Subject: Vacuum lifters for our timber yards, framework tender

Dear design office,

We buy for state sawmills, bridge yards and carpentry schools. Their staff still move timbers with slings, two people to a beam. We will tender for a vacuum lifter for beams and planks, complete with its electric chain hoist, that one person can work. We expect to order 120 a year.

The heaviest load is 750 kg. Most timbers are 4 m long. All are at least 120 mm wide, and they may be bowed by 4 mm. Shorter pieces, down to 2.6 m, weigh no more than 250 kg. Expect 30 lifts a day for ten years, one in ten at full load.

Our cranes carry 1000 kg at the trolley, with hoist and lifter counted in. The trolley has a 30 mm suspension bolt. Supply is 400 V, three phases with neutral and earth, fused at 10 A. With the load fully raised, the timber's top may hang no more than 1.4 m below the bolt. We need 2.5 m of lift, at 3.5 m/min or faster.

In the normal guiding position the operator's hands should be at least 0.6 m from the timber's side. He may push with 200 N. He loads from the floor and from high stacks, so his hold must adjust by 1.2 m in height, by hand.

The lifter must meet EN 13155 and hold twice its rated load. It must warn at once if the power fails or the grip weakens, and hold the timber for five minutes after a power failure. One careless touch must never drop a load. Sawdust gets everywhere. Yard staff must be able to change the seals without glue or special tools.

Price carries most of the marks in the tender. We aim for EUR 9,500 a set, hoist included.

Kind regards,
Central Purchasing, Timber and Works Yards

# The design

## What 750 kg on a narrow plank asks for

750 kg weighs 7.36 kN, so the grip must reach 14.7 kN. With suction on, I let the hoist rise only above 65 kPa of vacuum, which asks for 14.7 / 65 = 0.226 m² of chamber. On a 120 mm plank, seal and edges leave a chamber about 80 mm wide, so it must be at least 2.8 m long.

The other load cases:

- Hook: 750 kg plus about 130 kg of lifter, 8.63 kN.
- Trolley: another 30 kg of hoist, 910 kg in all.
- Handle: 200 N at the bar.
- Outer plate: about 2.4 kN of timber and 0.13 kN of its own weight.

## Layouts weighed

| Choice | Taken | Rejected, and why |
|---|---|---|
| Plates | Three of 1148 mm | Two of 1700 mm need no load sharing, but at the same load per metre their ends sag (850/574)⁴ = 4.8 times as far, so the middle of each carries more and lets go sooner |
| Suspension | Rigid portal over the pump | A two-leg sling on the tube: 36 kg of pump 175 mm above its eyes nearly cancels 40 kg of plates 145 mm below, so the empty lifter could roll over |
| Reservoir | The main tube itself | A separate tank adds a vessel, brackets and hoses for the same 6 litres |
| Seal | Bought foam strip in a groove | A moulded ring needs a tool for 360 pieces a year |

The price aim decides the last two.

## Three plates on a tube that bends

Each plate is 1148 × 110 mm with two chambers. Its 0.087 m² holds 5.7 kN at 65 kPa, 17 kN for three. Sharing is never perfect: I estimate that the first plate lets go at 16 kN on a straight timber and at 15 kN on one crowned by 5 mm. That is 2.04 times the load.

The main tube is 60 × 60 × 4 mm. Beside a portal foot it carries 2.53 kN × 0.761 m = 1.93 kN m. Over 14.9 cm³ that is 129 MPa, against 355 MPa for S355.

Its ends sag an estimated 3 mm per kN. With a rigid middle hanger, a stiff timber would hang largely from the middle plate, whose 5.7 kN is less than the load. So the middle plate hangs in a crosshead on two die springs, 216 N/mm together and preloaded by 8 mm, 1.7 kN. The estimated shares are then 2.4, 2.6 and 2.4 kN. The middle pin also floats 5 mm up and 2 mm down, and each plate rocks 3° each way, so that all three seat on a bowed timber.

The outer plates hang from folded sleeves that a lever clamps round the tube, so they do not pierce the reservoir. Two shoulder screws keep each sleeve closed if its lever is slack.

## Portal and lifting pin

The top bar, 45 × 45 × 5 mm, sees at most 4.32 kN × 0.355 m = 1.53 kN m, or 173 MPa. The lifting pin is 22 mm of 42CrMo4. With half the load at 49.8 mm it bends at 206 MPa. Flanged spacers keep a slack hook in the middle.

The posts are 40 mm square with a 6 mm wall. Their feet see an estimated 126 MPa, nearly all bending, so that weld goes right through.

## Lifting

The chain wheel takes in 150 mm a turn, an effective radius of 23.9 mm. On two falls the load asks for 8.63 / 2 × 23.9 = 103 N m. A bought 1000 kg hoist gives 145 N m: 900 W at 2800 rpm through 52.5 : 1 at 90%. At 320° a second the hook rises 4 m/min. A spring-applied brake holds without power.

## A handle that stays where it is put

The bar lies 793 mm from its pivots and swings 75° each way from level. A push of 200 N and the handle's weight ask for about 190 N m. Two lever clamps of 6.5 kN, each with four friction faces at 67 mm, hold 2 × 6.5 × 4 × 67 × 0.2 = 700 N m. Crush sleeves keep the 2 mm arm walls from flattening.

## Keeping hold without power

Air passes from chamber to manifold, dust filter, 3/2 valve and reservoir. Only the two outer chambers have a ball valve on the way, since no piece in the brief needs the inner four shut. A valve knocked shut would cut off its chamber, and if that leaked empty, a full load could peel away. One knocked open beyond the end of a short piece would let in air and could drop it. So each handle has a sprung latch that locks it both open and shut. Screens and filter keep sawdust out of the valve. The valve is bistable, so it stays put when power fails, and a check valve shuts the reservoir at its own socket.

During suction, a relay on the alarm board drops on mains failure, low vacuum or a tripped pump. It blocks lifting, never lowering, and a battery then drives lamp and sounder. Release takes two guarded buttons in series, 784 mm apart, one under each arm.

## Stock sections and flat blanks

At 120 a year I avoid tooling.

| Pieces | Material | Process | What it asks of the shape |
|---|---|---|---|
| Main tube, posts, top bar, arms | S355 | sawn, drilled | stock tube, square ends |
| Feet, cheeks, tongues, saddles, nut plates, lugs, caps, quadrants, back strips | S355 | laser | flat outlines; close holes reamed or tapped after welding |
| Sleeves, rails, yoke halves | S355 | laser, folded | bend radii; the yoke's U is too deep to fold whole |
| Pump tray | S235 | laser, folded | one bend |
| Crosshead | S355 | sawn, milled | cuts from top, bottom and side |
| Bulkheads, hose guides, end plates, gauge bracket | S235 | laser | flat |
| Foot bars, handle bar | S235 | sawn; foot bars also drilled and tapped | stock bar and tube |
| Sockets, guide, post and crush sleeves, spacers | S235 | turned | round, some stepped |
| Lifting and hanger pins | 42CrMo4 | turned; the lifting pin also milled and drilled | round, with a hexagon and a cross hole on the lifting pin |
| Bushes | phosphor bronze | turned | pressed in |
| Suction plates | 6061-T6 | sawn, routed | one groove depth |
| Manifold | 6061-T6 | sawn, milled, drilled | straight ports |
| Support pads | EPDM | cut from strip | straight |
| Alarm board | FR4 | circuit board | flat |

Hoist, 40 m³/h pump, valves, filters, gauge, enclosures and switchgear are bought.

## Hoses, cords, assembly and service

Six 10 × 16 mm hoses serve the plates; the four from the outer plates run through guides on the tube's rear face. Main hoses are 14 × 20 mm. A coiled cord plugs into the hoist, and the handle's harness has its own connector.

1. Weld, leak-test and coat the tube; fit the crosshead and springs.
2. Mount pump, manifold and control box.
3. Bolt on the portal, slide on the sleeves, and pin in the bench-built plates.
4. Fit handle, hoses and cables.
5. Lower the hook into the yoke, secure the lifting pin, and proof-load.

In service the seal pulls out by hand and the dust filter's bowl unscrews.

## Check against the brief

- **750 kg at twice the load:** 2.04 at a 5 mm crown, estimated for a timber picked up at its middle. To be proof-tested. Missed off the middle: at twice the load, 0.1 m adds 14.7 × 0.1 / 2.32 = 0.63 kN to one end plate, which has almost nothing to spare. The vacuum switch must then close at about 65 × 6.3 / 5.7 = 72 kPa. Whether the pump reaches that on porous timber has to be settled before release.
- **4 m timbers, 120 mm wide:** met. The seals cover at most 3.50 m with the sleeves slid out, and 104 mm across. A 4 mm bow sets the outer plates 4 × (1.16 / 2)² = 1.35 mm above or below the middle one, within its pin's float.
- **2.6 m pieces, 250 kg:** length met. With the outer chambers shut the seals need 2.37 m. The end plates then peel at an estimated 5 kN, twice the load, to be tested. A grip off the middle lowers this too, so the higher switch setting is needed here as well.
- **1000 kg at the trolley:** met, 750 + 160 = 910 kg. Only the 160 kg of hoist and lifter is estimated, and it may grow by 90 kg.
- **30 mm bolt:** met, 36 mm eye.
- **Supply:** met, 5.8 A running. With the pump on, the hoist's start takes about 14 A for a moment. The pump's own start, typically six times 3.4 A, takes about 20 A. A 10 A fuse carries either.
- **Headroom 1.4 m:** met, about 1.25 m.
- **Lift and speed:** met, 3.0 m at 4 m/min.
- **Hands 0.6 m away:** met, 0.70 m from a timber 200 mm wide, at 20° down. Beyond about 35° from level it is less.
- **Height adjustment:** met, 1.53 m relative to the timber.
- **200 N push:** met. The clamps hold 700 N m near level and about 600 at the ends of the travel, against 190. Pushed along the timber, each arm takes 100 N × 0.726 m and bends at about 45 MPa.
- **Ten years' duty:** 30 × 220 days × 10 = 66,000 lifts, 6,600 at full load. I estimate 90,000 full lifts at the post feet, which have no gussets. To be tested. The hoist's duty class isn't specified yet and must be chosen for these lifts.
- **No accidental release:** met. The release buttons take both hands, and the two ball valves turn only while their latches are drawn.
- **Warning:** met for power failure and for low vacuum at the manifold, by relay and battery. Missed for a chamber whose ball valve is shut: the vacuum switch cannot sense it, so the operator must check the valves before a heavy lift. The outer valves need position contacts and the lifting pin a load sensor, so that the relay drops if either valve is shut under more than 250 kg of timber; this adds cost. With 130 kg of lifter counted in, the sensor must switch at 380 kg. The pin's strength with a sensor in it, the contacts' mounting and the leads to the alarm board have still to be worked out.
- **Five minutes without power:** to be tested. At 32 kPa the first plate is about to let go; at 40 kPa it still holds an estimated 1.25 times the load. About 8 litres falling from 65 to 40 kPa allow only about 0.4 l/min of leakage, and porous timber may exceed that. Leakage must be measured on the most porous timber, and a tank added of about 20 litres for each further l/min; its weight comes out of the 90 kg left at the trolley.
- **Seals without glue:** met, a 12.5 mm strip is pressed by hand into a 12 mm groove. The leakage test must include its three butt joints.
- **Sawdust:** to be tested. Port screens and the dust filter protect the valve, and the pump has its own filter.
- **EN 13155:** to be tested as a whole. There is no set-down sensor; I rely on two-hand release.
- **EUR 9,500:** not costed. The bought units must be quoted and the made pieces costed before the tender. Strip seals, the tube as reservoir, stock sections and bought units serve it.

The model that follows doesn't have the valve contacts, the load sensor, the higher switch setting or the tank. The first three hold up its release, and so does the tank unless the leakage test shows that the tube is enough.

design.py (build123d, millimetres) builds the pieces and their assembly, and ends with product, the parts list, where each made piece names the folder of its shop programs. Its other words: bodies: what moves as one, the first standing still; joins: how the copies of a body hold; joints: a tree, each at 0 in the pose drawn; stops: copies that meet at the end of a range; couples: gears, screws, belts and cables; followers: pushed along until they touch; springs: their two ends; cables: drawn only; order: each copy with the way it comes from, and how far; show: about six seconds of the product at work; stands: false if it is held, hung or bolted down; mounted: what a wall, door or bench holds; carries: the load of its use; yearly: how many are made in a year; spec: the ratings, loads, sizes and flows of such a product; drives: what moves each axis; tools: tool points with their payload. Part 1 of 4:

FILE: design.py
"""Vacuum lifter for beams and planks, 750 kg, on a two-fall electric chain hoist.

X points to the operator, Y runs along the timber, Z is up.
"""
from math import acos, atan2, cos, degrees, pi, radians, sin, sqrt, tan

from build123d import *


X, Y, Z = Vector(1, 0, 0), Vector(0, 1, 0), Vector(0, 0, 1)
CUT = Mode.SUBTRACT
SIDES = (-1, 1)

# Stock sheet and plate
T_RAIL, T_THIN, T_MID, T_THICK, T_HEAVY, T_PLATE = 2.66, 4.76, 6.35, 7.94, 12.7, 25.4
BEND_R, EDGE = 7, 0.4

# ISO 228 pipe threads: major diameter and pitch
G18, G14, G38, G12, G34 = 9.73, 13.16, 16.66, 20.96, 26.44
PITCH = {G18: 0.907, G14: 1.337, G38: 1.337, G12: 1.814, G34: 1.814, 3: 0.5, 4: 0.7, 6: 1, 8: 1.25, 10: 1.5, 12: 1.75, 16: 2, 22: 1.5}
FINE_PITCH, BUTTON_PITCH = 1, 0.75
PIPE_THREAD_L = 10
CLEAR = {3: 3.4, 4: 4.5, 6: 6.6, 8: 9, 10: 11}  # ISO 273 clearance holes
WASHER_T, SMALL_WASHER_T = 1.6, 0.8  # ISO 7089 M8 and M4
THREAD_RELIEF = 4  # a tapped hole under thin sheet is opened so deep, which leaves its screw over one diameter to stretch

TIMBER, TIMBER_L = 200, 4000

# Suction plates
PLATE_L, PLATE_W, PLATE_PITCH = 1148, 110, 1160  # the gap between the plates lets two of them rock toward each other
SEAL_W, SEAL_LAND, GROOVE_DEPTH, SEAL_GRIP = 12, 3, 16, 0.5  # the groove backs the seal all round and across the middle
SEAL_H, SEAL_FREE = 14, 32
PAD_L, PAD_W, PAD_H = 490, 10, 8  # full vacuum draws the timber against these pads and squeezes the seal by 25%
PAD_PITCHES = (50, 540)
PORT_Y, PORT_BORE = 290, 10
RAIL_L, RAIL_W, RAIL_H, RAIL_LIP, RAIL_R, RAIL_PORT_D = 1090, 62, 30, 12, 2.7, 25
RAIL_SCREW_YS = (-525, -330, -190, 190, 330, 525)
RAIL_SCREW_PAIRS = (32, 130)  # the pairs beside the hanger carry most, and lie by the walls
RAIL_TAP, RAIL_DRILL = 16, 18  # blind, so that the chambers stay tight
PLATE_Z = TIMBER + SEAL_H
RAIL_Z = PLATE_Z + T_PLATE
SADDLE_Z = RAIL_Z + RAIL_H
VALVE_X, VALVE_Z, VALVE_L, BALL_D = 52, 294, 52, 17
LATCH_R, LATCH_D, LATCH_TRAVEL = 12, 4, 4  # locks a valve's handle open and shut
PORT_SOCKET_L = 26  # joins elbow and hose tail at the inner chambers, which have no valve
TAIL_L, FERRULE_L = 36, 16
HOSE_D, HOSE_BORE, MAIN_HOSE_D, MAIN_HOSE_BORE = 16, 10, 20, 14  # wire-reinforced vacuum hose

# Main tube, which is also the vacuum reservoir
TUBE, TUBE_L, TUBE_WALL, TUBE_R, TUBE_Z = 60, 2500, 4, 6, 355
TUBE_TOP, TUBE_BOTTOM = TUBE_Z + TUBE / 2, TUBE_Z - TUBE / 2
BULKHEAD_Y, BULKHEAD_GAP = 1185, 0.3
DRAIN_Y, OUTLET_Y, INLET_Y = -110, 156, 245  # sockets under the tube
SOCKET_YS = (DRAIN_Y, OUTLET_Y, INLET_Y)
SOCKET_D, SOCKET_L, SOCKET_PILOT_D, SOCKET_PILOT_L, ELBOW_DROP, ELBOW_TAIL = 30, 12, 25, 3, 15, 56
GUIDE_X, GUIDE_ZS, GUIDE_Y, GUIDE_HOLE = -47, (331, 359), 520, 21  # hose guides on the rear face

# Hangers
SADDLE_L, SADDLE_W, SADDLE_SCREWS = 90, 88, (36, 52)
NUT_PLATE_W = RAIL_W - 2 * T_RAIL
ROCK_Z, ROCK = 302, 3
PIN_D, PIN_PLAY, PIN_HEAD_D, PIN_HEAD_L, BUSH_D = 16, 0.1, 21, 3, 20
CLIP_D, CLIP_T, CLIP_GROOVE = 12, 1.3, 1.35  # DIN 6799
TONGUE_W, CHEEK_W, CHEEK_R, CLEVIS_GAP = 36, 44, 15.5, 14
TENON_W, TENON_L, MORTISE_PLAY = 26, 4, 0.5
CLEVIS_W = CLEVIS_GAP + 2 * T_THICK
PIN_GRIP = CLEVIS_W + 0.5
PIN_L = PIN_GRIP + 5
KEEPER_D, KEEPER_L, KEEPER_Y, CAP_OVERHANG = 8, 10, 32, 6
SLEEVE_L, SLEEVE_PLAY, SLEEVE_SLIT = 90, 1, KEEPER_L - T_MID
SLEEVE_W, SLEEVE_H = TUBE + SLEEVE_PLAY + 2 * T_THIN, TUBE + SLEEVE_PLAY + T_THIN
CLEVIS_Z = TUBE_TOP - SLEEVE_H
LEVER_X, LEVER_TURN, LEVER_STUD, LUG_X = 44, 220, 25, 55
SLIDE_IN, SLIDE_OUT = 2, 20
STOP_SCREW_Y = PLATE_PITCH + SLEEVE_L / 2 + SLIDE_OUT + 5
STOP_GUIDE_Y = PLATE_PITCH - SLEEVE_L / 2 - SLIDE_IN - T_THIN / 2

# Sprung middle hanger
# The tube's ends sag 3 mm for each kN on an outer plate. The middle plate hangs on two springs that yield to match:
# at 750 kg the plates carry 2.4, 2.6 and 2.4 kN. Its pin floats, so that all three seals seat on a bowed timber.
CROSSHEAD_W, CROSSHEAD_L, CROSSHEAD_H, CROSSHEAD_WINDOW = 30, 100, 40, 52
FLOAT_UP, FLOAT_DOWN = 5, 2
SPRING_Y, SPRING_D, SPRING_BORE, SPRING_FREE, SPRING_L, SPRING_TRAVEL, SPRING_RATE = 37, 39, 20.5, 76, 68, 19, 108  # ISO 10243, 40 x 76
ROD_D, ROD_L, ROD_THREAD_L, SPRING_WASHER_T = 16, 140, 18, 3  # ISO 7379 shoulder screws
ROD_SEAT = ROD_L - TUBE - SPRING_L - SPRING_WASHER_T
GUIDE_SLEEVE_D, GUIDE_SLEEVE_BORE, STOP_TUBE_D, WELD_GROOVE_D, TRAY_SPRING_HOLE = 24, 16.5, 19.4, 29, 42

# Portal
POST, POST_WALL, POST_R, POST_L, POST_Y = 40, 6, 7, 443, 392
POST_SLEEVE_D = 13
TOP, TOP_WALL, TOP_R, TOP_L = 45, 5, 7, 850
FOOT_W, FOOT_L, FOOT_BAR, FOOT_BAR_L = 98, 88, 16, 76
FOOT_BOLTS = (TUBE + FOOT_BAR, 54)
POST_Z = TUBE_TOP + T_HEAVY
TOP_Z = POST_Z + POST_L + TOP / 2
YOKE_Z = TOP_Z + TOP / 2
YOKE_L, YOKE_W, YOKE_PIN_H, YOKE_R, YOKE_BEND, YOKE_SHOULDER = 106, 84, 101, 29, 10, 20
YOKE_WINDOW = ((23, 36), (17, 77), (-17, 77), (-23, 36))
CLIP_ZS, CLIP_YS, CLIP_SCREW_AT, CLIP_TAB = (680, 790), (320, 160), 11, 1.6  # cord clips on the rear faces
LIFT_PIN_D, LIFT_HEAD_D, LIFT_HEAD_L, LIFT_HEX, LIFT_HEX_L = 22, 28, 8, 24, 6
LIFT_PIN_L = YOKE_L + 1
LIFT_THREAD_L, LIFT_TIP_D, LIFT_TIP_L, LOCK_PIN_D, LOCK_PIN_L = 24, 13, 14, 4, 24  # the tip keeps the lock pin clear of its centre hole
LOCK_PIN_AT = LIFT_PIN_L + LIFT_THREAD_L + LOCK_PIN_D
HOOK_SPACER_D, HOOK_SPACER_BORE, HOOK_SPACER_L, HOOK_FLANGE_D, HOOK_FLANGE_T = 28, 22.5, 35, 50, 3
LIFT_PIN_Z = YOKE_Z + YOKE_PIN_H

# Handle; places on an arm are measured from the pivot
PIVOT_X, PIVOT_Z, SLOPE = 58, 528, 20
HANDLE_UP, HANDLE_DOWN = 75, 75  # fully raised, the bar passes 45 clear of the hoist's plugs
QUADRANT_R, SLOT_R, SLOT_OVERRUN = 90, 67, 2.5
ARM_H, ARM_W, ARM_WALL, ARM_R, ARM_BACK, ARM_END = 40, 30, 2, 3, -20, 818
FORK_GAP, STRIP_L, STRIP_BOLTS = ARM_W + 0.7, 156, 124
FORK_W = FORK_GAP + 2 * T_THIN
PIVOT_D, PIVOT_BUSH_D, CRUSH_D, CRUSH_BORE, PRESS = 10, 14, 15, 10.2, 0.06
BAR_D, BAR_WALL, BAR_L, BAR_AT, BAR_HOLE = 22, 2, 1104, 793, 22.5
GRIP_D, GRIP_L, GRIP_END, GRIP_STRETCH = 30, 132, 3, 0.6
ENTRY_AT, ENTRY_D = 150, 20  # cable entry under each arm
RELEASE_AT = 745  # a release button under each arm: 784 apart, they take both hands (ISO 13851)
BRACKET_AT, BRACKET_W, GAUGE_RISE, GAUGE_D, GAUGE_FRONT = 670, 24, 65, 63, 31
GAUGE_STUB, CONNECTOR_HEX_L, CONNECTOR_L, TUBE_ENTRY_AT, TUBE_ENTRY_D = 15, 14, 26, 620, 12
BUTTON_BOX, BUTTON_BOX_H, BUTTON_LID_H, BUTTON_WALL, BUTTON_BOX_AT = (110, 120), 60, 12, 3, (666, 21)
BUTTON_SCREWS_AT, BUTTON_CABLE_AT, BUTTON_LID_SCREWS = (672, 704), 636, (94, 104)
STOP_AT, START_AT, BUTTON_HOLE = (-4, -11), (18, 32), 22.3  # IEC 60947-5-1 holes
ALARM_AT = (-20, 32)
BUTTON_D, BUTTON_DEPTH, SIDE_BUTTON_D, SIDE_BUTTON_DEPTH = 22, 30, 12, 15
SIDE_BUTTON_XS, SIDE_BUTTON_Z, SIDE_BUTTON_HOLE = (-20, 20), 22, 12.2  # up and down

# Pump and its tray
PUMP_Z, PUMP_FOOT_Y, PUMP_FOOT_T, MOUNTS, MOUNT_H, MOUNT_STUD = 560, 22, 10, (166, 204), 15, 20
TRAY_FRONT, TRAY_BACK, TRAY_L, TRAY_H, TRAY_CORNER, TRAY_BEND = 100, -123, 246, 160, 10, 8
TRAY_WINDOW, TRAY_WINDOW_AT = (90, 76), (38, 88)
HOOD_W, HOOD_FLOOR, HOOD_SHOULDER, HOOD_CROWN, HOOD_WALL, HOOD_DRAFT = 212, -92, 78, 97, 3, 2.5
HOOD_YS = (-264, -154, 168, 262)
BORE_D, ROTOR_D, ECCENTRIC, CELL_Y, CELL_L, SHIELD_T = 120, 109, 5.4, 50, 135, 16
INTAKE_W, INTAKE_DEPTH, INTAKE_ANGLES = 50, 6, (70, -45)  # a channel in the bore feeds each cell until it is at its largest
VANE_H, VANE_T, VANE_ANGLES, PUMP_SHAFT_D = 40, 4, (0, 90, 180, 270), 20
MOTOR_Y, MOTOR_L, CASING_D, FIN_D, PUMP_LEAD = -236, 200, 140, 158, (-86, -128)
FILTER_X, FILTER_Y, FILTER_Z, FILTER_D, FILTER_H = 25, 145, 653, 100, 84
PIPE_Y, PIPE_Z, TEE_ARM, NIPPLE_L = 35, 688, 22, 30
REAR_TEE_X = FILTER_X - 2 * TEE_ARM - NIPPLE_L

# Manifold, dust filter and solenoid valve behind the tube
MANIFOLD_X, MANIFOLD_Y, MANIFOLD_L, MANIFOLD_W, MANIFOLD_H = -94, 20, 114, 50, 50
GALLERY_Z, GALLERY_XS, SENSOR_X, FILTER_PORT_DEPTH = -24, (41, 14, -13), -40, 16
MANIFOLD_SCREWS = ((0.5, -16), (0.5, 16))
SOLENOID_X, SOLENOID_W, SOLENOID_H, SOLENOID_SCREWS = 28, 40, 50, ((14, -18), (14, 18))
PORT_TAP, SCREW_TAP, SCREW_DRILL = 12.5, 11.5, 13.5
TAP_DRILL = {G18: 8.8, G14: 11.8, G38: 15, G12: 19.05, 4: 3.3, 6: 5, 8: 6.8, 10: 8.5, 12: 10.2}
SPOOL_D, SPOOL_Z, SPOOL_STROKE = 18, -36, 16
DUST_NECK, DUST_HEAD_L, DUST_BOWL_D, DUST_BOWL_H = 20, 76, 66, 90
PLUG_D, PLUG_THREAD_L, PLUG_L = 12, 8, 40  # IEC 61076-2-101 connectors, M12 x 1

# Control box behind the pump; its x runs toward -Y, its y up
CASE_L, CASE_H, CASE_D, CASE_T, CASE_R, CASE_Y, CASE_Z = 400, 150, 120, 1.25, 3, 125, 473
CASE_BOLTS, CASE_BOLTS_X, SEALING_WASHER_T = (160, 104), 70, 1.5
CASE_BOSS_D, CASE_BOSS_L = 16, 7  # bosses in the back give the mounting screws their grip length
CASE_RIM, CASE_RIM_T, LID_SKIRT, LID_PLAY, LID_SCREWS, GASKET_GAP, GASKET_T = 11, 4, 14, 0.5, (386, 136), 3, 4.2
GLAND_XS, HARNESS_X, GLAND_Z, GLAND_HOLE = (-165, -25, 146, 178), -90, 70, 16.3  # supply cord, two for the valve's and switch's leads, pump
DIN_X, DIN_L, DIN_SCREWS = -55, 264, 250  # EN 60715 top-hat rail, 35 x 7.5
TERMINALS_X, BREAKER_X, CONTACTOR_X, SUPPLY_X = -125, -49, 2, 44
BOARD_X, BOARD, BOARD_T, BOARD_HOLES, SPACER_D, SPACER_L = 135, (96, 100), 1.6, (86, 90), 6, 16
TERMINAL_XS, TERMINAL_Y = (-30, -18, -6, 6, 18, 30), -43  # on the board: supply, motor breaker, vacuum switch, up circuit, alarm, valve contact
SWITCH_AT, SWITCH_BLOCK, SWITCH_NECK = (-160, 15), 44, 10

# Chain hoist; heights are measured from its shafts
HOIST_Z, HOIST_W, HOIST_H, HOIST_WALL, HOIST_YS = 1515, 246, 146, 5, (-158, -90, 108, 158)
HOIST_FACE, COVER_SLOPE = (218, 108), 36
EAR_X, EAR_Z = 46, 100
CHAIN_D, CHAIN_PITCH, CHAIN_W, POCKETS, FALL_X = 5, 15, 17, 5, 24  # EN 818-7
LINK_SLOT, ANCHOR_PIN_D, CHAIN_STOP_D, CHAIN_STOP_L = 6, 6.5, 36, 26  # a slot that takes one link edgewise; the dead fall's pin; the slack fall's stop
FIRST_STAGE, SECOND_STAGE = (0.75, 14, 105), (1.5, 12, 84)  # module and teeth; case-hardened, their flanks see under 1500 MPa
FIRST_Y, SECOND_Y, WALL_Y, WALL_T = (-79, 13), (-65, 32), 22, 10  # start and width of the gears; cross walls
ROTOR_YS, ROTOR_NECK_YS, ROTOR_NECK_D = (-112, 150), (HOIST_YS[1] + WALL_T, sum(FIRST_Y) + 3), 9  # the motor's shaft, necked beside its pinion
WHEEL_X = -2 * FALL_X
LAY_X = WHEEL_X + SECOND_STAGE[0] * sum(SECOND_STAGE[1:]) / 2
DRIVE_X = LAY_X + FIRST_STAGE[0] * sum(FIRST_STAGE[1:]) / 2
PLUG_YS, PLUG_GLAND_X = (-12, 42), 68
COIL_R, COIL_PITCH, COIL_TURNS, COIL_TOP = 35, 11, 28, -122  # 6.2 m of coiled cord under the lower plug
LIFT_UP, LIFT_DOWN = 180, 2820
LIFT_PER_DEGREE = POCKETS * CHAIN_PITCH / 360

# Hook block; heights are measured from its idler
IDLER_Z, BLOCK_TOP, BLOCK_BOTTOM, BLOCK_T, THRUST_Z = 1140, 47, -72, 25, -63
BLOCK_SCREWS = ((0, 40), (-22, -42), (22, -42))
IDLER_ROOM, IDLER_BORE, IDLER_SEAT_D, IDLER_SEAT_L = 13, 30, 55, 9  # half the idler's room, and its bearings
HOOK_SEAT_D, SHANK_D = 34, 17
HOOK_Z = LIFT_PIN_Z + (HOOK_SEAT_D - LIFT_PIN_D) / 2
LOWER_LINKS = 13


# ---------------------------------------------------------------- features that many pieces share

def block(xs, ys, zs, mode=Mode.ADD):
    """A block between two values on each axis."""
    with Locations((min(xs), min(ys), min(zs))):
        Box(*(abs(b - a) for a, b in (xs, ys, zs)), align=Align.MIN, mode=mode)


def both(half):
    return -half, half


def rod(d, length, start=(0, 0, 0), way=Z, mode=Mode.ADD):
    """A round boss that begins at start, or one at each of a list of starts."""
    with Locations(*[Plane(at, z_dir=way) for at in (start if isinstance(start, list) else [start])]):
        Cylinder(d / 2, length, align=(Align.CENTER, Align.CENTER, Align.MIN), mode=mode)


def bore(d, length, start=(0, 0, 0), way=Z):
    rod(d, length, start, way, CUT)


def hexagon(flats, length, start=(0, 0, 0), way=Z, mode=Mode.ADD):
    with BuildSketch(Plane(start, x_dir=Y if way.X else X, z_dir=way)) as sketch:
        RegularPolygon(flats / 2, 6, major_radius=False)
    extrude(sketch.sketch, length, mode=mode)


def outline(points, plane=Plane.XY, corner=0):
    with BuildSketch(plane) as sketch:
        Polygon(*points, align=None)
        if corner:
            fillet(sketch.vertices(), corner)
    return sketch.sketch


def turned(*points, mode=Mode.ADD):
    """A body of revolution about Z from (diameter, z) corners."""
    revolve(outline([(d / 2, z) for d, z in points], Plane.XZ), Axis.Z, mode=mode)


def ring(d, inner, length, edge=EDGE, z=0):
    """A ring about Z with its outer edges broken."""
    turned((inner, z), (d - 2 * edge, z), (d, z + edge), (d, z + length - edge), (d - 2 * edge, z + length), (inner, z + length))


def across(y):
    """The plane square to the timber at y; its coordinates are x and z."""
    return Plane.XZ.offset(-y)


def rounded(width, height, radius, plane=Plane.XY, at=(0, 0), wall=0):
    with BuildSketch(plane) as sketch:
        with Locations(at):
            RectangleRounded(width, height, radius)
            if wall:
                RectangleRounded(width - 2 * wall, height - 2 * wall, radius - wall, mode=CUT)
    return sketch.sketch


def bevelled(width, height, corner, plane, at=(0, 0)):
    with BuildSketch(plane) as sketch:
        with Locations(at):
            Rectangle(width, height)
        chamfer(sketch.vertices(), corner)
    return sketch.sketch


def corners(pitches, at=(0, 0)):
    """The four places of a rectangular hole pattern."""
    return [(at[0] + a * pitches[0] / 2, at[1] + b * pitches[1] / 2) for b in SIDES for a in SIDES]


def polar(radius, angle, at=(0, 0)):
    return at[0] + radius * cos(radians(angle)), at[1] + radius * sin(radians(angle))


# ---------------------------------------------------------------- main tube

def make_main_tube():
    with BuildPart() as part:
        extrude(rounded(TUBE, TUBE, TUBE_R, Plane.XZ, wall=TUBE_WALL), TUBE_L / 2, both=True)
        for y in SOCKET_YS:
            bore(SOCKET_PILOT_D, TUBE, (0, y, 0), -Z)
        for side in SIDES:
            bore(6, TUBE, (0, side * STOP_SCREW_Y, 0))
        with Locations(*[Plane((0, y, side * TUBE / 2), z_dir=Z * side) for y in both(SPRING_Y) for side in SIDES]):
            CounterSinkHole(GUIDE_SLEEVE_D / 2, WELD_GROOVE_D / 2, TUBE_WALL, 90)
    return part.part


def make_bulkhead():
    side = TUBE - 2 * (TUBE_WALL + BULKHEAD_GAP)
    with BuildPart() as part:
        extrude(rounded(side, side, TUBE_R - TUBE_WALL), T_THIN)
    return part.part


def make_socket():  # G1/2 weld socket
    with BuildPart() as part:
        turned((G12, -SOCKET_L), (SOCKET_D, -SOCKET_L), (SOCKET_D, 0), (SOCKET_PILOT_D - 0.2, 0),
               (SOCKET_PILOT_D - 0.2, SOCKET_PILOT_L - 0.5), (SOCKET_PILOT_D - 1.2, SOCKET_PILOT_L), (G12, SOCKET_PILOT_L))
    return part.part


def make_guide_sleeve():
    """Passes through the reservoir; welded in its countersinks and dressed flush. Its neck guides the spring and ends its travel"""
    d, top = GUIDE_SLEEVE_D - 0.2, TUBE + SPRING_L - SPRING_TRAVEL
    with BuildPart() as part:
        turned((GUIDE_SLEEVE_BORE, 0), (d - 2 * EDGE, 0), (d, EDGE), (d, TUBE), (STOP_TUBE_D, TUBE), (STOP_TUBE_D, top - EDGE),
               (STOP_TUBE_D - 2 * EDGE, top), (GUIDE_SLEEVE_BORE, top))
    return part.part


def make_foot_bar():  # takes the portal's bolts outside the reservoir
    with BuildPart() as part:
        Box(FOOT_BAR, FOOT_BAR_L, FOOT_BAR)
        with GridLocations(0, FOOT_BOLTS[1], 1, 2):
            Hole(4)
    return part.part


def make_hose_guide():  # the outer two also stop the sleeves; the inner four, with their feet, the plates' rocking
    reach = -GUIDE_X - TUBE / 2
    foot, rim = SADDLE_Z + (GUIDE_Y + T_THIN / 2) * tan(radians(ROCK)), 15
    with BuildPart() as part:
        with BuildSketch() as sketch:
            with Locations((0, foot - TUBE_Z)):
                Rectangle(reach + rim, GUIDE_ZS[1] + rim - foot, align=(Align.MAX, Align.MIN))
            fillet(sketch.vertices().group_by(Axis.X)[0], 12)
            with Locations(*[(-reach, z - TUBE_Z) for z in GUIDE_ZS]):
                Circle(GUIDE_HOLE / 2, mode=CUT)
        extrude(amount=T_THIN)
    return part.part


CASE_BOLTS_AT = corners(CASE_BOLTS, (CASE_BOLTS_X, 0))
TRAY_HOLES = [(x, y, CLEAR[8]) for x, y in corners(MOUNTS)] + [(0, y - PUMP_FOOT_Y, TRAY_SPRING_HOLE) for y in both(SPRING_Y)]
TRAY_TAPS = [(MANIFOLD_X + x, MANIFOLD_Y + y - PUMP_FOOT_Y, 0) for x, y in MANIFOLD_SCREWS]
FLANGE_TAPS = [(TRAY_BACK, CASE_Y - x - PUMP_FOOT_Y, CASE_Z + y - TUBE_TOP) for x, y in CASE_BOLTS_AT]


def make_pump_tray():  # its upright flange carries the control box
    with BuildPart() as part:
        block((TRAY_BACK, TRAY_FRONT), both(TRAY_L / 2), (0, T_MID))
        block((TRAY_BACK, TRAY_BACK + T_MID), both(TRAY_L / 2), (0, TRAY_H))
        fillet(part.edges().filter_by(Axis.Y).sort_by_distance((TRAY_BACK + T_MID, 0, T_MID))[0], TRAY_BEND)
        fillet(part.edges().filter_by(Axis.Y).sort_by_distance((TRAY_BACK, 0, 0))[0], TRAY_BEND + T_MID)
        fillet(part.edges().filter_by(Axis.Z).group_by(Axis.X)[-1] + part.edges().filter_by(Axis.X).group_by(Axis.Z)[-1], TRAY_CORNER)
        extrude(rounded(*TRAY_WINDOW, TRAY_CORNER, Plane.YZ.offset(TRAY_BACK), TRAY_WINDOW_AT), T_MID, mode=CUT)
        for x, y, d in TRAY_HOLES:
            bore(d, T_MID, (x, y, 0))
        bore(6, T_MID, TRAY_TAPS)
        bore(6, T_MID, FLANGE_TAPS, X)
    return part.part


SOLENOID_TAPS = [(SOLENOID_X + x, y) for x, y in SOLENOID_SCREWS]


def make_manifold():  # six G3/8 outlets, G1/2 for the dust filter, G1/4 for the switch, G1/8 for the gauge
    rear = (-MANIFOLD_L / 2, 0, GALLERY_Z)
    with BuildPart() as part:
        block(both(MANIFOLD_L / 2), both(MANIFOLD_W / 2), (-MANIFOLD_H, 0))
        for side, sensor in zip(SIDES, (G18, G14)):
            for x, size in [(x, G38) for x in GALLERY_XS] + [(SENSOR_X, sensor)]:
                bore(TAP_DRILL[size], MANIFOLD_W / 2, (x, side * MANIFOLD_W / 2, GALLERY_Z), Y * -side)
                bore(size, PORT_TAP, (x, side * MANIFOLD_W / 2, GALLERY_Z), Y * -side)
        for d, depth in ((TAP_DRILL[G38], MANIFOLD_L / 2 + GALLERY_XS[0]), (TAP_DRILL[G12], FILTER_PORT_DEPTH), (G12, PORT_TAP)):
            bore(d, depth, rear, X)
        bore(CLEAR[6], MANIFOLD_H, [(x, y, 0) for x, y in MANIFOLD_SCREWS], -Z)
        for d, depth in ((TAP_DRILL[6], SCREW_DRILL), (6, SCREW_TAP)):
            bore(d, depth, [(x, y, -MANIFOLD_H) for x, y in SOLENOID_TAPS])
    return part.part


# ---------------------------------------------------------------- portal

def make_foot():
    with BuildPart() as part:
        extrude(rounded(FOOT_W, FOOT_L, 4), T_HEAVY)
        with GridLocations(*FOOT_BOLTS, 2, 2):
            Hole(CLEAR[8] / 2)
        Hole(CLEAR[8] / 2)  # vents the post
    return part.part


STRIP_BOLT_ZS = [PIVOT_Z + side * STRIP_BOLTS / 2 for side in SIDES]
POST_TAPS = [(-POST / 2, CLIP_SCREW_AT, z - POST_Z) for z in CLIP_ZS]
TOP_TAPS = [(-TOP / 2, y, CLIP_SCREW_AT) for y in CLIP_YS]


def make_post():
    # Its foot sees 126 MPa at the rated load and is welded right through; the bevel that the welder grinds is left off
    with BuildPart() as part:
        extrude(rounded(POST, POST, POST_R, wall=POST_WALL), POST_L)
        for z in STRIP_BOLT_ZS:
            bore(POST_SLEEVE_D, POST, (-POST / 2, 0, z - POST_Z), X)
        bore(4, POST_WALL, POST_TAPS, X)
    return part.part


def make_post_sleeve():  # keeps the quadrant's bolt from flattening the post
    with BuildPart() as part:
        ring(POST_SLEEVE_D + PRESS, CLEAR[8], POST)
    return part.part


def make_top_bar():
    with BuildPart() as part:
        extrude(rounded(TOP, TOP, TOP_R, Plane.XZ, wall=TOP_WALL), TOP_L / 2, both=True)
        bore(4, TOP_WALL, TOP_TAPS, X)
    return part.part


def make_end_plate():
    with BuildPart() as part:
        extrude(rounded(TOP - 2, TOP - 2, TOP_R - 1), T_RAIL)
        with Locations((0, TOP_WALL + 2 - TOP / 2)):
            Hole(1.5)  # vents the top bar
    return part.part


def yoke_cheek(plane=Plane.XY):
    """One cheek with its window and pin hole; heights count from the yoke's underside."""
    reach = Vector(YOKE_W / 2, YOKE_SHOULDER - YOKE_PIN_H)
    x, z = polar(YOKE_R, degrees(atan2(reach.Y, reach.X) + acos(YOKE_R / reach.length)), (0, YOKE_PIN_H))
    with BuildSketch(plane) as sketch:
        with BuildLine():
            Polyline((-x, z), (-YOKE_W / 2, YOKE_SHOULDER), (-YOKE_W / 2, 0), (YOKE_W / 2, 0), (YOKE_W / 2, YOKE_SHOULDER), (x, z))
            ThreePointArc((x, z), (0, YOKE_PIN_H + YOKE_R), (-x, z))
        make_face()
        add(outline(YOKE_WINDOW, corner=6), mode=CUT)
        with Locations((0, YOKE_PIN_H)):
            Circle(LIFT_PIN_D / 2 + 0.2, mode=CUT)
    return sketch.sketch


def make_yoke_half():  # the brake cannot fold so deep a U, so two halves are welded
    with BuildPart() as part:
        extrude(rounded(YOKE_L, 4 * YOKE_PIN_H, YOKE_BEND + T_MID, Plane.YZ, (0, 2 * YOKE_PIN_H), T_MID), YOKE_W, both=True)
        extrude(yoke_cheek(Plane.XZ), -YOKE_L, mode=Mode.INTERSECT)
    return part.part


def make_lifting_pin():
    """A spanner holds its head while the nut is tightened; a spring pin through its tip is the nut's second lock."""
    tip = LIFT_PIN_L + LIFT_THREAD_L
    end = tip + LIFT_TIP_L
    with BuildPart() as part:
        turned((0, -LIFT_HEAD_L), (LIFT_HEAD_D - 2, -LIFT_HEAD_L), (LIFT_HEAD_D, 1 - LIFT_HEAD_L), (LIFT_HEAD_D, 0), (LIFT_PIN_D, 0),
               (LIFT_PIN_D, LIFT_PIN_L - 1), (LIFT_PIN_D - 2, LIFT_PIN_L), (16, LIFT_PIN_L), (16, tip - 1.5), (LIFT_TIP_D, tip),
               (LIFT_TIP_D, end - 1), (LIFT_TIP_D - 2, end), (0, end))
        with BuildSketch(Plane.XY.offset(-LIFT_HEAD_L)):
            Circle(LIFT_HEAD_D)
            RegularPolygon(LIFT_HEX / 2, 6, major_radius=False, mode=CUT)
        extrude(amount=LIFT_HEX_L, mode=CUT)
        bore(LOCK_PIN_D, LIFT_TIP_D, (-LIFT_TIP_D / 2, 0, LOCK_PIN_AT), X)
    return part.part


def make_hook_spacer():  # its flange is larger than the hook's seat, and keeps a slack hook over the lifter's middle
    with BuildPart() as part:
        turned((HOOK_SPACER_BORE, 0), (HOOK_FLANGE_D - 2, 0), (HOOK_FLANGE_D, 1), (HOOK_FLANGE_D, HOOK_FLANGE_T), (HOOK_SPACER_D, HOOK_FLANGE_T),
               (HOOK_SPACER_D, HOOK_SPACER_L - EDGE), (HOOK_SPACER_D - 2 * EDGE, HOOK_SPACER_L), (HOOK_SPACER_BORE, HOOK_SPACER_L))
    return part.part


# ---------------------------------------------------------------- hangers

def make_sleeve():
    with BuildPart() as part:
        extrude(rounded(SLEEVE_W, 2 * SLEEVE_H, BEND_R + T_THIN, Plane.XZ, (0, SLEEVE_H), T_THIN), SLEEVE_L / 2, both=True)
        split(bisect_by=Plane.XY.offset(SLEEVE_H), keep=Keep.BOTTOM)
        block((0, SLEEVE_W), both(SLEEVE_L), (SLEEVE_H - SLEEVE_SLIT, SLEEVE_H), CUT)
    return part.part


def make_sleeve_cap():
    # Welded under its overhang to the sleeve's rear leg; two shoulder screws tie it to the front lug, so the ring is closed whatever the lever does.
    with BuildPart() as part:
        block((-SLEEVE_W / 2 - CAP_OVERHANG, LUG_X), both(SLEEVE_L / 2), (0, T_MID))
        fillet(part.edges().filter_by(Axis.Z), 3)
        bore(CLEAR[10], T_MID, (LEVER_X, 0, 0))
        bore(CLEAR[8], T_MID, [(LEVER_X, y, 0) for y in both(KEEPER_Y)])
    return part.part


def make_nut_lug():
    with BuildPart() as part:
        block((SLEEVE_W / 2 - LEVER_X, LUG_X - LEVER_X), both(SLEEVE_L / 2), (0, T_HEAVY))
        fillet(part.edges().filter_by(Axis.Z).group_by(Axis.X)[-1], 3)
        Hole(5)
        with GridLocations(0, 2 * KEEPER_Y, 1, 2):
            Hole(3)
    return part.part


def make_clevis_cheek():
    with BuildPart() as part:
        block(both(CHEEK_W / 2), (-CHEEK_R, CLEVIS_Z - ROCK_Z), (0, T_THICK))
        fillet(part.edges().filter_by(Axis.Z).group_by(Axis.Y)[0], CHEEK_W / 2 - 2)
        Hole(PIN_D / 2)
    return part.part


PIN_SLOT_L, PIN_SLOT_W = PIN_D + FLOAT_UP + FLOAT_DOWN, PIN_D + 0.4
PIN_SLOT_Z = ROCK_Z + (FLOAT_UP - FLOAT_DOWN) / 2 - TUBE_BOTTOM


def make_crosshead():  # the middle plate's clevis, which the springs draw up against the tube
    rods = [(0, y, 0) for y in both(SPRING_Y)]
    with BuildPart() as part:
        block(both(CROSSHEAD_W / 2), both(CROSSHEAD_L / 2), (-CROSSHEAD_H, 0))
        with BuildSketch():
            SlotOverall(CROSSHEAD_WINDOW, CLEVIS_GAP, rotation=90)
        extrude(amount=-CROSSHEAD_H, mode=CUT)
        with BuildSketch(Plane.YZ), Locations((0, PIN_SLOT_Z)):
            SlotOverall(PIN_SLOT_L, PIN_SLOT_W, rotation=90)
        extrude(amount=CROSSHEAD_W, both=True, mode=CUT)
        bore(ROD_D, ROD_SEAT, rods, -Z)
        bore(12, CROSSHEAD_H, rods, -Z)
    return part.part


def make_hanger_spring():
    with BuildPart() as part:
        rod(SPRING_D, SPRING_L)
        Hole(SPRING_BORE / 2)
    return part.part


def make_tongue():
    # Its tenon is welded into the saddle from beneath, so no bead stands beside the clevis.
    # Its upper corners meet the sleeve when an outer plate's free end rises
    corner = 1.5
    top = (CLEVIS_Z - ROCK_Z - corner - (TONGUE_W / 2 - corner) * sin(radians(ROCK))) / cos(radians(ROCK)) + corner
    bottom = SADDLE_Z + T_THICK - ROCK_Z
    with BuildPart() as part:
        block(both(TONGUE_W / 2), (bottom, top), (0, T_HEAVY))
        fillet(part.edges().filter_by(Axis.Z).group_by(Axis.Y)[-1], corner)
        block(both(TENON_W / 2), (bottom - TENON_L, bottom), (0, T_HEAVY))
        Hole(BUSH_D / 2)
    return part.part


def make_hanger_bush():
    with BuildPart() as part:
        ring(BUSH_D + PRESS, PIN_D, T_HEAVY)
    return part.part


def make_hanger_pin():
    d = PIN_D - PIN_PLAY
    with BuildPart() as part:
        turned((0, -PIN_HEAD_L), (PIN_HEAD_D - 1, -PIN_HEAD_L), (PIN_HEAD_D, 0.5 - PIN_HEAD_L), (PIN_HEAD_D, 0), (d, 0), (d, PIN_GRIP), (CLIP_D, PIN_GRIP),
               (CLIP_D, PIN_GRIP + CLIP_GROOVE), (d, PIN_GRIP + CLIP_GROOVE), (d, PIN_L - 1), (d - 2, PIN_L), (0, PIN_L))
    return part.part


COUNTERSINK_D = 18  # ISO 10642 M8


def make_saddle():
    with BuildPart() as part:
        extrude(rounded(SADDLE_W, SADDLE_L, 3), T_THICK)
        extrude(rounded(T_HEAVY + MORTISE_PLAY, TENON_W + MORTISE_PLAY, MORTISE_PLAY), T_THICK, mode=CUT)
        with Locations((0, 0, T_THICK)), GridLocations(*SADDLE_SCREWS, 2, 2):
            CounterSinkHole(CLEAR[8] / 2, COUNTERSINK_D / 2, counter_sink_angle=90)
    return part.part


def make_nut_plate():  # welded between the rail's walls, flush with its lips
    with BuildPart() as part:
        extrude(rounded(NUT_PLATE_W, SADDLE_L, 3), T_HEAVY)
        with GridLocations(*SADDLE_SCREWS, 2, 2):
            Hole(4)
    return part.part


# ---------------------------------------------------------------- suction plates

RAIL_SCREWS = corners(RAIL_SCREW_PAIRS) + [(0, y) for y in RAIL_SCREW_YS]
RAIL_HOLES = [(0, side * PORT_Y, RAIL_PORT_D) for side in SIDES] + [(x, y, CLEAR[6]) for x, y in RAIL_SCREWS]


def make_rail():
    wall, lip = RAIL_W / 2, RAIL_W / 2 + RAIL_LIP
    half = [(wall, 0), (wall, RAIL_H - T_RAIL), (lip, RAIL_H - T_RAIL), (lip, RAIL_H), (wall - T_RAIL, RAIL_H), (wall - T_RAIL, T_RAIL)]
    with BuildPart() as part:
        with BuildSketch(Plane.XZ) as section:
            Polygon(*half, *[(-x, z) for x, z in half[::-1]], align=None)
            for bends, radius in (((half[0], half[4]), RAIL_R + T_RAIL), ((half[1], half[5]), RAIL_R)):
                fillet([section.vertices().sort_by_distance((side * x, z))[0] for x, z in bends for side in SIDES], radius)
        extrude(amount=RAIL_L / 2, both=True)
        for x, y, d in RAIL_HOLES:
            bore(d, T_RAIL, (x, y, 0))
    return part.part


def seal_track(width):
    """Round the plate and across its middle, which makes two chambers."""
    inset = 2 * SEAL_LAND + SEAL_W
    with BuildSketch() as sketch:
        SlotOverall(PLATE_L - inset + width, PLATE_W - inset + width, rotation=90)
        SlotOverall(PLATE_L - inset - width, PLATE_W - inset - width, rotation=90, mode=CUT)
        Rectangle(PLATE_W - inset, width)
    return sketch.sketch


def make_suction_plate():
    with BuildPart() as part:
        with BuildSketch():
            SlotOverall(PLATE_L, PLATE_W, rotation=90)
        extrude(amount=T_PLATE)
        extrude(seal_track(SEAL_W), GROOVE_DEPTH, mode=CUT)
        with GridLocations(0, 2 * PORT_Y, 1, 2):
            Hole(G38 / 2)
        for x, y in RAIL_SCREWS:
            bore(TAP_DRILL[6], RAIL_DRILL, (x, y, T_PLATE), -Z)
            bore(6, RAIL_TAP, (x, y, T_PLATE), -Z)
            bore(CLEAR[6], THREAD_RELIEF, (x, y, T_PLATE), -Z)
    return part.part


def make_seal():
    """Foam strip, pushed into the groove and pulled out by hand when worn; its three butt joints are left off"""
    with BuildPart() as part:
        extrude(seal_track(SEAL_W + SEAL_GRIP), SEAL_FREE)
    return part.part


def make_support_pad():  # stands clear of the seal, with vacuum all round it
    with BuildPart() as part:
        Box(PAD_W, PAD_L, PAD_H)
    return part.part


# ---------------------------------------------------------------- handle

def make_quadrant():
    first, sweep_angle = -HANDLE_DOWN - SLOT_OVERRUN, HANDLE_DOWN + HANDLE_UP + 2 * SLOT_OVERRUN
    with BuildPart() as part:
        with BuildSketch():
            Circle(QUADRANT_R)
            with Locations((POST / 2 + T_MID / 2 - PIVOT_X, 0)):
                Rectangle(QUADRANT_R, 2 * QUADRANT_R, align=(Align.MAX, Align.CENTER), mode=CUT)
            with BuildLine(mode=Mode.PRIVATE):
                track = CenterArc((0, 0), SLOT_R, first, sweep_angle)
            SlotArc(track, CLEAR[10], mode=CUT)
            Circle(PIVOT_D / 2 + 0.15, mode=CUT)
        extrude(amount=T_THIN)
    return part.part


def make_back_strip():
    with BuildPart() as part:
        block(both(FORK_GAP / 2), both(STRIP_L / 2), (0, T_MID))
        with GridLocations(0, STRIP_BOLTS, 1, 2):
            Hole(CLEAR[8] / 2)
    return part.part


ARM_CROSS_HOLES = ((0, PIVOT_BUSH_D), (SLOT_R, CRUSH_D), (BAR_AT, BAR_HOLE))
GAUGE_ARM_HOLES = ((TUBE_ENTRY_AT, TUBE_ENTRY_D),)
BUTTON_ARM_HOLES = ((BUTTON_CABLE_AT, 16), *[(at, CLEAR[4]) for at in BUTTON_SCREWS_AT])
SPANNER_HOLES = [(at, 13) for at in BUTTON_SCREWS_AT]  # under the button box's nuts


def arm(top_holes, bottom_holes):
    with BuildPart() as part:
        extrude(rounded(ARM_W, ARM_H, ARM_R, Plane.YZ.offset(ARM_BACK), wall=ARM_WALL), ARM_END - ARM_BACK)
        for at, d in ARM_CROSS_HOLES:
            bore(d, ARM_W, (at, -ARM_W / 2, 0), Y)
        for at, d in top_holes:
            bore(d, ARM_H, (at, 0, 0))
        for at, d in ((ENTRY_AT, ENTRY_D), (RELEASE_AT, SIDE_BUTTON_D), *bottom_holes):
            bore(d, ARM_H, (at, 0, 0), -Z)
    return part.part


def make_gauge_arm():
    return arm(GAUGE_ARM_HOLES, ())


def make_button_arm():
    return arm(BUTTON_ARM_HOLES, SPANNER_HOLES)


def make_handle_bar():
    with BuildPart() as part:
        with BuildSketch(Plane.XZ):
            Circle(BAR_D / 2)
            Circle(BAR_D / 2 - BAR_WALL, mode=CUT)
        extrude(amount=BAR_L / 2, both=True)
    return part.part


def make_pivot_bush():
    with BuildPart() as part:
        ring(PIVOT_BUSH_D + PRESS, PIVOT_D + PIN_PLAY, ARM_W)
    return part.part


def make_crush_sleeve():  # keeps the clamp from flattening the arm
    with BuildPart() as part:
        ring(CRUSH_D + PRESS, CRUSH_BORE, ARM_W)
    return part.part


def make_gauge_bracket():
    with BuildPart() as part:
        block(both(BRACKET_W / 2), (-GAUGE_RISE, 0), (0, T_THIN))
        rod(BRACKET_W, T_THIN)
        Hole(G14 / 2 + 0.17)
    return part.part


# ---------------------------------------------------------------- control box

DIN_SCREW_XS = [DIN_X + side * DIN_SCREWS / 2 for side in SIDES]
SPACERS_AT = corners(BOARD_HOLES, (BOARD_X, 0))
EARTH_AT, LID_EARTH_AT = (-140, -52), (-120, -45)
RIM_Z = CASE_D - CASE_T - GASKET_GAP
STUD_L, LID_BOSS_D, LID_BOSS_L = 9, 9, 16


def make_control_box():
    with BuildPart() as part:
        extrude(rounded(CASE_L, CASE_H, CASE_R), RIM_Z)
        extrude(rounded(CASE_L - 2 * CASE_T, CASE_H - 2 * CASE_T, CASE_R - CASE_T, Plane.XY.offset(CASE_T)), RIM_Z - CASE_T - CASE_RIM_T, mode=CUT)
        extrude(rounded(CASE_L - 2 * CASE_RIM, CASE_H - 2 * CASE_RIM, 20, Plane.XY.offset(RIM_Z)), -CASE_RIM_T, mode=CUT)
        lid_bosses = [(x, y, RIM_Z + GASKET_GAP) for x, y in corners(LID_SCREWS)]
        rod(LID_BOSS_D, LID_BOSS_L, lid_bosses, -Z)
        bore(4, LID_BOSS_L - 2, lid_bosses, -Z)
        bore(CLEAR[4], THREAD_RELIEF, lid_bosses, -Z)
        rod(4, STUD_L, [(x, 0, CASE_T) for x in DIN_SCREW_XS] + [(*EARTH_AT, CASE_T)])
        rod(SPACER_D, SPACER_L, [(x, y, 0) for x, y in SPACERS_AT])
        bore(3, 7, [(x, y, SPACER_L) for x, y in SPACERS_AT], -Z)
        mounting_bosses = [(x, y, 0) for x, y in CASE_BOLTS_AT]
        rod(CASE_BOSS_D, CASE_BOSS_L, mounting_bosses)
        bore(CLEAR[6], CASE_BOSS_L, mounting_bosses)
        bore(GLAND_HOLE, CASE_T, [(x, -CASE_H / 2, GLAND_Z) for x in GLAND_XS], Y)
        bore(BUTTON_HOLE, CASE_T, (HARNESS_X, -CASE_H / 2, GLAND_Z), Y)
    return part.part


def make_control_lid():
    size = [side + 2 * (LID_PLAY + CASE_T) for side in (CASE_L, CASE_H)]
    with BuildPart() as part:
        extrude(rounded(*size, CASE_R + CASE_T), -CASE_T)
        extrude(rounded(*size, CASE_R + CASE_T, wall=CASE_T), -LID_SKIRT)
        rod(4, STUD_L, (*LID_EARTH_AT, -CASE_T), -Z)
        bore(BUTTON_HOLE, CASE_T, (*SWITCH_AT, 0), -Z)
        bore(CLEAR[4], CASE_T, [(x, y, 0) for x, y in corners(LID_SCREWS)], -Z)
    return part.part


def make_lid_gasket():
    with BuildPart() as part:
        extrude(rounded(CASE_L - 4, CASE_H - 4, 29, wall=7), -GASKET_T)
    return part.part


def make_alarm_board():
    with BuildPart() as part:
        block(both(BOARD[0] / 2), both(BOARD[1] / 2), (0, BOARD_T))
        with GridLocations(*BOARD_HOLES, 2, 2):
            Hole(1.6)
    return part.part


# ---------------------------------------------------------------- chain hoist (one bought unit)

def hoist_section(y, wall=0, size=(HOIST_W, HOIST_H)):
    return bevelled(size[0] - 2 * wall, size[1] - 2 * wall, 10 - wall / 2, across(y))


def make_hoist_housing():
    front, rear = HOIST_YS[1:3]
    with BuildPart() as part:
        extrude(hoist_section(front), rear - front, Y)
        for start, end in ((front, -WALL_Y - WALL_T), (-WALL_Y, WALL_Y), (WALL_Y + WALL_T, rear)):
            extrude(hoist_section(start, HOIST_WALL), end - start, Y, mode=CUT)
        for x, d, length in ((WHEEL_X, 37, 2 * (WALL_Y + WALL_T)), (LAY_X, 32, WALL_T), (DRIVE_X, 32, 2 * (WALL_Y + WALL_T))):
            bore(d, length, (x, -WALL_Y - WALL_T, 0), Y)  # bearing seats
        bore(22, 2 * (WALL_Y + WALL_T), (95, -WALL_Y - WALL_T, 54), Y)  # cable way
        block((-100, 36), both(11), (-HOIST_H, -HOIST_H / 4), CUT)
        for y in PLUG_YS:
            bore(14, 2 * HOIST_WALL, (HOIST_W / 2 + HOIST_WALL, y, 26), -X)
        for y in (-4, 39):
            hexagon(15, 7, (HOIST_W / 2, y, 49), X)  # blanking plugs
        for y in (-22, 10):  # ears for the suspension eye
            with BuildSketch(across(y)) as ears:
                with GridLocations(2 * EAR_X, 0, 2, 1), Locations((0, HOIST_H / 2)):
                    Trapezoid(50, 47, 84, align=(Align.CENTER, Align.MIN))
                fillet(ears.vertices().group_by(Axis.Y)[-1], 19)
                with Locations((-EAR_X, EAR_Z), (EAR_X, EAR_Z)):
                    Circle(7, mode=CUT)
            extrude(amount=12, dir=Y)
    return part.part


def notch(width, at, outward):
    with BuildSketch(Plane(at, x_dir=outward, z_dir=Y)) as sketch:
        SlotCenterPoint((width, 0), (0, 0), width)
    return sketch.sketch


def hoist_cover(seam, face):
    """A cap that runs straight from its seam and slopes to its face, with its screws in notches: short ones above and below, long ones at the sides."""
    way = 1 if face > seam else -1
    knee, deep = face - way * COVER_SLOPE, seam + way * 10
    notches = [((x, knee, z), (0, 0, z)) for x, z in corners((80, 130))] + [((x, deep, z), (x, 0, 0)) for x, z in corners((226, 122)) + [(-115, 0), (115, 0)]]
    with BuildPart() as room:
        loft([hoist_section(seam, HOIST_WALL), hoist_section(knee, HOIST_WALL), hoist_section(face - way * HOIST_WALL, HOIST_WALL, HOIST_FACE)], ruled=True)
        for (x, y, z), outward in notches:
            extrude(notch(17, (x, y - way * 6, z), outward), abs(face - seam), Y * way, mode=CUT)
    loft([hoist_section(seam), hoist_section(knee), hoist_section(face, size=HOIST_FACE)], ruled=True)
    add(room.part, mode=CUT)
    for seat, outward in notches:
        extrude(notch(13, seat, outward), abs(face - seam), Y * way, mode=CUT)
    rod(8.5, 5, [seat for seat, _ in notches], Y * way)


def make_gear_cover():
    with BuildPart() as part:
        hoist_cover(HOIST_YS[1], HOIST_YS[0])
        rod(48, 8, (36, HOIST_YS[0], -21), -Y)
        rod(28, 18, (36, HOIST_YS[0], -21), -Y)
        fillet(part.edges().sort_by(Axis.Y)[0], 4)
    return part.part

def make_motor_cover():
    with BuildPart() as part:
        hoist_cover(HOIST_YS[2], HOIST_YS[3])
        with Locations(across(HOIST_YS[3])), Locations((DRIVE_X, 0)), GridLocations(0, 10, 1, 7):
            Box(54, 5, 2 * HOIST_WALL, mode=CUT)  # fan grille
    return part.part


def make_suspension_eye():
    with BuildPart() as part:
        extrude(outline([(-66, 80), (66, 80), (66, 98), (0, 154), (-66, 98)], Plane.XZ, 9), 9.5, both=True)
        bore(36, 20, (0, -10, 116), Y)
        for side in SIDES:
            bore(14, 20, (side * EAR_X, -10, EAR_Z), Y)
    return part.part


def make_suspension_pin():
    with BuildPart() as part:
        turned((0, -25), (18, -25), (20, -24), (20, -22), (14, -22), (14, 22), (20, 22), (20, 24), (0, 24))
    return part.part


def make_bearing_plate():
    with BuildPart() as part:
        extrude(hoist_section(HOIST_YS[1], HOIST_WALL), WALL_T, Y)
        for x, z, d in ((WHEEL_X, 0, 37), (LAY_X, 0, 32), (DRIVE_X, 0, 32), (95, 54, 22)):
            bore(d, WALL_T, (x, HOIST_YS[1], z), Y)
    return part.part


def gear(module, teeth, span, phase=0):
    """Involute teeth about Y; pinions are shifted out by 0.4 modules and wheels in."""
    shift, pressure = 0.4 if teeth < 20 else -0.4, radians(20)
    pitch_r = module * teeth / 2
    base, root, tip = pitch_r * cos(pressure), pitch_r + module * (shift - 1.25), pitch_r + module * (shift + 0.95)
    low, steps = max(base, root), 4 if teeth < 20 else 1
    flank = []
    for r in [root] * (root < base) + [low + (tip - low) * k / steps for k in range(steps + 1)]:
        roll = acos(min(base / r, 1))
        flank.append((r, degrees((pi / 2 - 0.06 + 2 * shift * tan(pressure)) / teeth + tan(pressure) - pressure - tan(roll) + roll)))
    tooth = [(r, -a) for r, a in flank] + flank[::-1]
    extrude(outline([polar(r, a + 360 * (k + phase) / teeth) for k in range(teeth) for r, a in tooth], across(span[0])), span[1], Y)


def make_hoist_rotor():  # squirrel cage, shaft and first pinion
    with BuildPart() as part:
        rod(12, ROTOR_NECK_YS[0] - ROTOR_YS[0], (0, ROTOR_YS[0], 0), Y)
        rod(ROTOR_NECK_D, ROTOR_NECK_YS[1] - ROTOR_NECK_YS[0], (0, ROTOR_NECK_YS[0], 0), Y)
        rod(12, ROTOR_YS[1] - ROTOR_NECK_YS[1], (0, ROTOR_NECK_YS[1], 0), Y)
        gear(*FIRST_STAGE[:2], FIRST_Y, 0.5)
        rod(50, 64, (0, 50, 0), Y)
    return part.part


def make_hoist_stator():  # with its end shield
    with BuildPart() as part:
        turned((72, 32), (82, 32), (82, 50), (94, 50), (94, 106), (74, 106), (74, 130), (32, 130), (32, 120), (51, 120), (51, 50), (72, 50))
    return part.part


def fan(d, hub_d, shaft_d, width, blades):
    rod(hub_d, width)
    with PolarLocations(0, blades):
        Box(d / 2, 2, width, align=(Align.MIN, Align.CENTER, Align.MIN))
    bore(shaft_d, width)


def make_hoist_fan():
    with BuildPart() as part:
        fan(66, 22, 12, 11, 8)
    return part.part


def make_slip_clutch():
    with BuildPart() as part:
        turned((12, -18), (28, -18), (28, -12), (46, -9), (46, -7), (56, -7), (56, -2), (52, -2), (52, 1), (56, 1), (56, 8), (26, 8), (26, 18), (12, 18))
    return part.part


def make_brake_magnet():  # spring-applied, with its armature
    with BuildPart() as part:
        turned((68, 0), (74, 0), (74, 38), (70, 40), (24, 40), (24, 8.2), (68, 8.2))
    return part.part


def make_brake_disc():
    with BuildPart() as part:
        turned((12, 1), (40, 1), (40, 0.2), (64, 0.2), (64, 8), (20, 8), (20, 18), (12, 18))
    return part.part


def make_layshaft():  # first wheel and second pinion
    with BuildPart() as part:
        rod(12, -WALL_Y - HOIST_YS[1], (0, HOIST_YS[1], 0), Y)
        gear(FIRST_STAGE[0], FIRST_STAGE[2], FIRST_Y)
        gear(*SECOND_STAGE[:2], SECOND_Y, 0.5)
    return part.part


def make_output_gear():
    with BuildPart() as part:
        gear(SECOND_STAGE[0], SECOND_STAGE[2], SECOND_Y)
        bore(20, SECOND_Y[1], (0, SECOND_Y[0], 0), Y)
        block(both(3), (SECOND_Y[0], sum(SECOND_Y)), (0, 12.5), CUT)  # DIN 6885 keyway
    return part.part


def pocket_wheel(phase):
    """Flat seats for the lying links between two flanges, and a groove for the standing ones."""
    rod(28, 19, (0, -9.5, 0), Y)
    for side in SIDES:
        extrude(outline([polar(19, phase + 360 * k / POCKETS) for k in range(POCKETS)], across(side * 3.2)), 6.3, Y * side)
        star = [polar(r, phase + 360 * k / POCKETS + a) for k in range(POCKETS) for r, a in ((22, -20), (29, -8), (29, 8), (22, 20))]
        extrude(outline(star, across(side * 9)), 3.5, Y * side)


def make_chain_wheel():
    with BuildPart() as part:
        pocket_wheel(0)
        rod(20, WALL_Y + WALL_T + 6 - HOIST_YS[1], (0, HOIST_YS[1], 0), Y)
        block(both(3), (SECOND_Y[0], sum(SECOND_Y)), (0, 12.5))
    return part.part


def make_chain_guide():  # with the dead fall's anchor: a pin through its top link, in a narrow fork
    with BuildPart() as part:
        block((-104, 39), both(WALL_Y), (HOIST_WALL - HOIST_H / 2, 44))
        bore(69, 27, (WHEEL_X, -13.5, 0), Y)
        bore(26, 2 * WALL_Y, (WHEEL_X, -WALL_Y, 0), Y)
        for xs, top in (((-FALL_X - 10, -FALL_X + 10), 8), ((FALL_X - 10, FALL_X + 10), CHAIN_D + 1), ((-99, -62), 0)):
            block(xs, both(10), (-HOIST_H, top), CUT)
        block((FALL_X - 10, FALL_X + 10), both(LINK_SLOT / 2), (0, CHAIN_PITCH + CHAIN_D + 2), CUT)
        rod(ANCHOR_PIN_D, LINK_SLOT, (FALL_X, -LINK_SLOT / 2, CHAIN_PITCH - ANCHOR_PIN_D / 2 - 0.2), Y)
    return part.part


def make_hoist_contactors():  # main, up and down
    with BuildPart() as part:
        for x in (-112, -82, -52):
            block((x, x + 29), (WALL_Y + WALL_T, 88), (20, 66))
            block((x + 3, x + 26), (88, 100), (31, 55))
        block((-112, -23), (WALL_Y + WALL_T, 38), (26, 60))
    return part.part


def make_transformer():  # 400 V to 24 V, with the brake's rectifier
    with BuildPart() as part:
        block((-30, 24), (-124, HOIST_YS[1]), (18, 60))
        block((-20, 14), (-136, -124), (26, 52))
    return part.part


def make_limit_switch():  # geared to the chain wheel's shaft; ends the travel both ways
    with BuildPart() as part:
        block((WHEEL_X - 40, WHEEL_X + 24), (WALL_Y + WALL_T, 66), (-40, 18))
        bore(26, 7, (WHEEL_X, WALL_Y + WALL_T, 0), Y)
    return part.part


def make_plug_base():
    with BuildPart() as part:
        extrude(rounded(43, 78, 3, Plane.YZ), 4)
        extrude(rounded(38, 70, 3, Plane.YZ), 34)
        for side in SIDES:  # locking levers
            block((20, 32), (side * 19, side * 22), both(22))
            rod(8, 5, (14, side * 19, 0), Y * side)
        bore(14, 20, (0, 0, 26), X)
    return part.part


def make_plug_hood():
    with BuildPart() as part:
        extrude(outline([(34, -31), (66, -31), (83, -22), (83, 30), (60, 35), (34, 35)], Plane.XZ, 3), 19, both=True)
        chamfer(part.faces().filter_by(Axis.Y).edges(), 2)
        hexagon(25, 13, (PLUG_GLAND_X, 0, 30))
        rod(19, 20, (PLUG_GLAND_X, 0, 36))
        hexagon(24, 12, (PLUG_GLAND_X, 0, 52))
        rod(20, 8, (PLUG_GLAND_X, 0, 62))
        fillet(part.edges().sort_by(Axis.Z)[-1], 4)
        bore(10, 8, (PLUG_GLAND_X, 0, 62))
    return part.part


CONTAINER_ROWS = ((-280, -88, -192, 108), (-262, -72, -212, 140), (-176, -72, -212, 140), (-168, -68, -207, 140), (-118, -68, -177, 140), (-88, -68, -160, 112))


def make_chain_container():
    """Rows: height, near and far side, length."""
    with BuildPart() as part:
        for wall, mode in ((0, Mode.ADD), (3, CUT)):
            loft([bevelled(near - far - 2 * wall, length - 2 * wall, 20 - wall / 2, Plane.XY.offset(z + wall * (k == 0)), ((near + far) / 2, 0))
                  for k, (z, near, far, length) in enumerate(CONTAINER_ROWS)], ruled=True, mode=mode)
        for side in SIDES:
            block((-112, -90), (side * 50, side * 56), (-96, -HOIST_H / 2))
    return part.part


def chain(joints, lying):
    """Links from joint to joint in the XZ plane; lying says whether the first one lies flat on a wheel."""
    with BuildPart() as link:
        with BuildSketch():
            SlotOverall(CHAIN_PITCH + 2 * CHAIN_D - 0.4, CHAIN_W)
            SlotOverall(CHAIN_PITCH - 0.4, CHAIN_W - 2 * CHAIN_D, mode=CUT)
        extrude(amount=CHAIN_D / 2, both=True)
        chamfer(link.faces().filter_by(Axis.Z).edges(), 1.4)  # round wire
    places = []
    for k, (a, b) in enumerate(zip(joints, joints[1:])):
        a, b = Vector(a[0], 0, a[1]), Vector(b[0], 0, b[1])
        places.append(Plane((a + b) / 2, x_dir=b - a, z_dir=(b - a).cross(Y) if (k + lying) % 2 else Y).location)
    with BuildPart() as part:
        with Locations(*places):
            add(link.part)
    return part.part
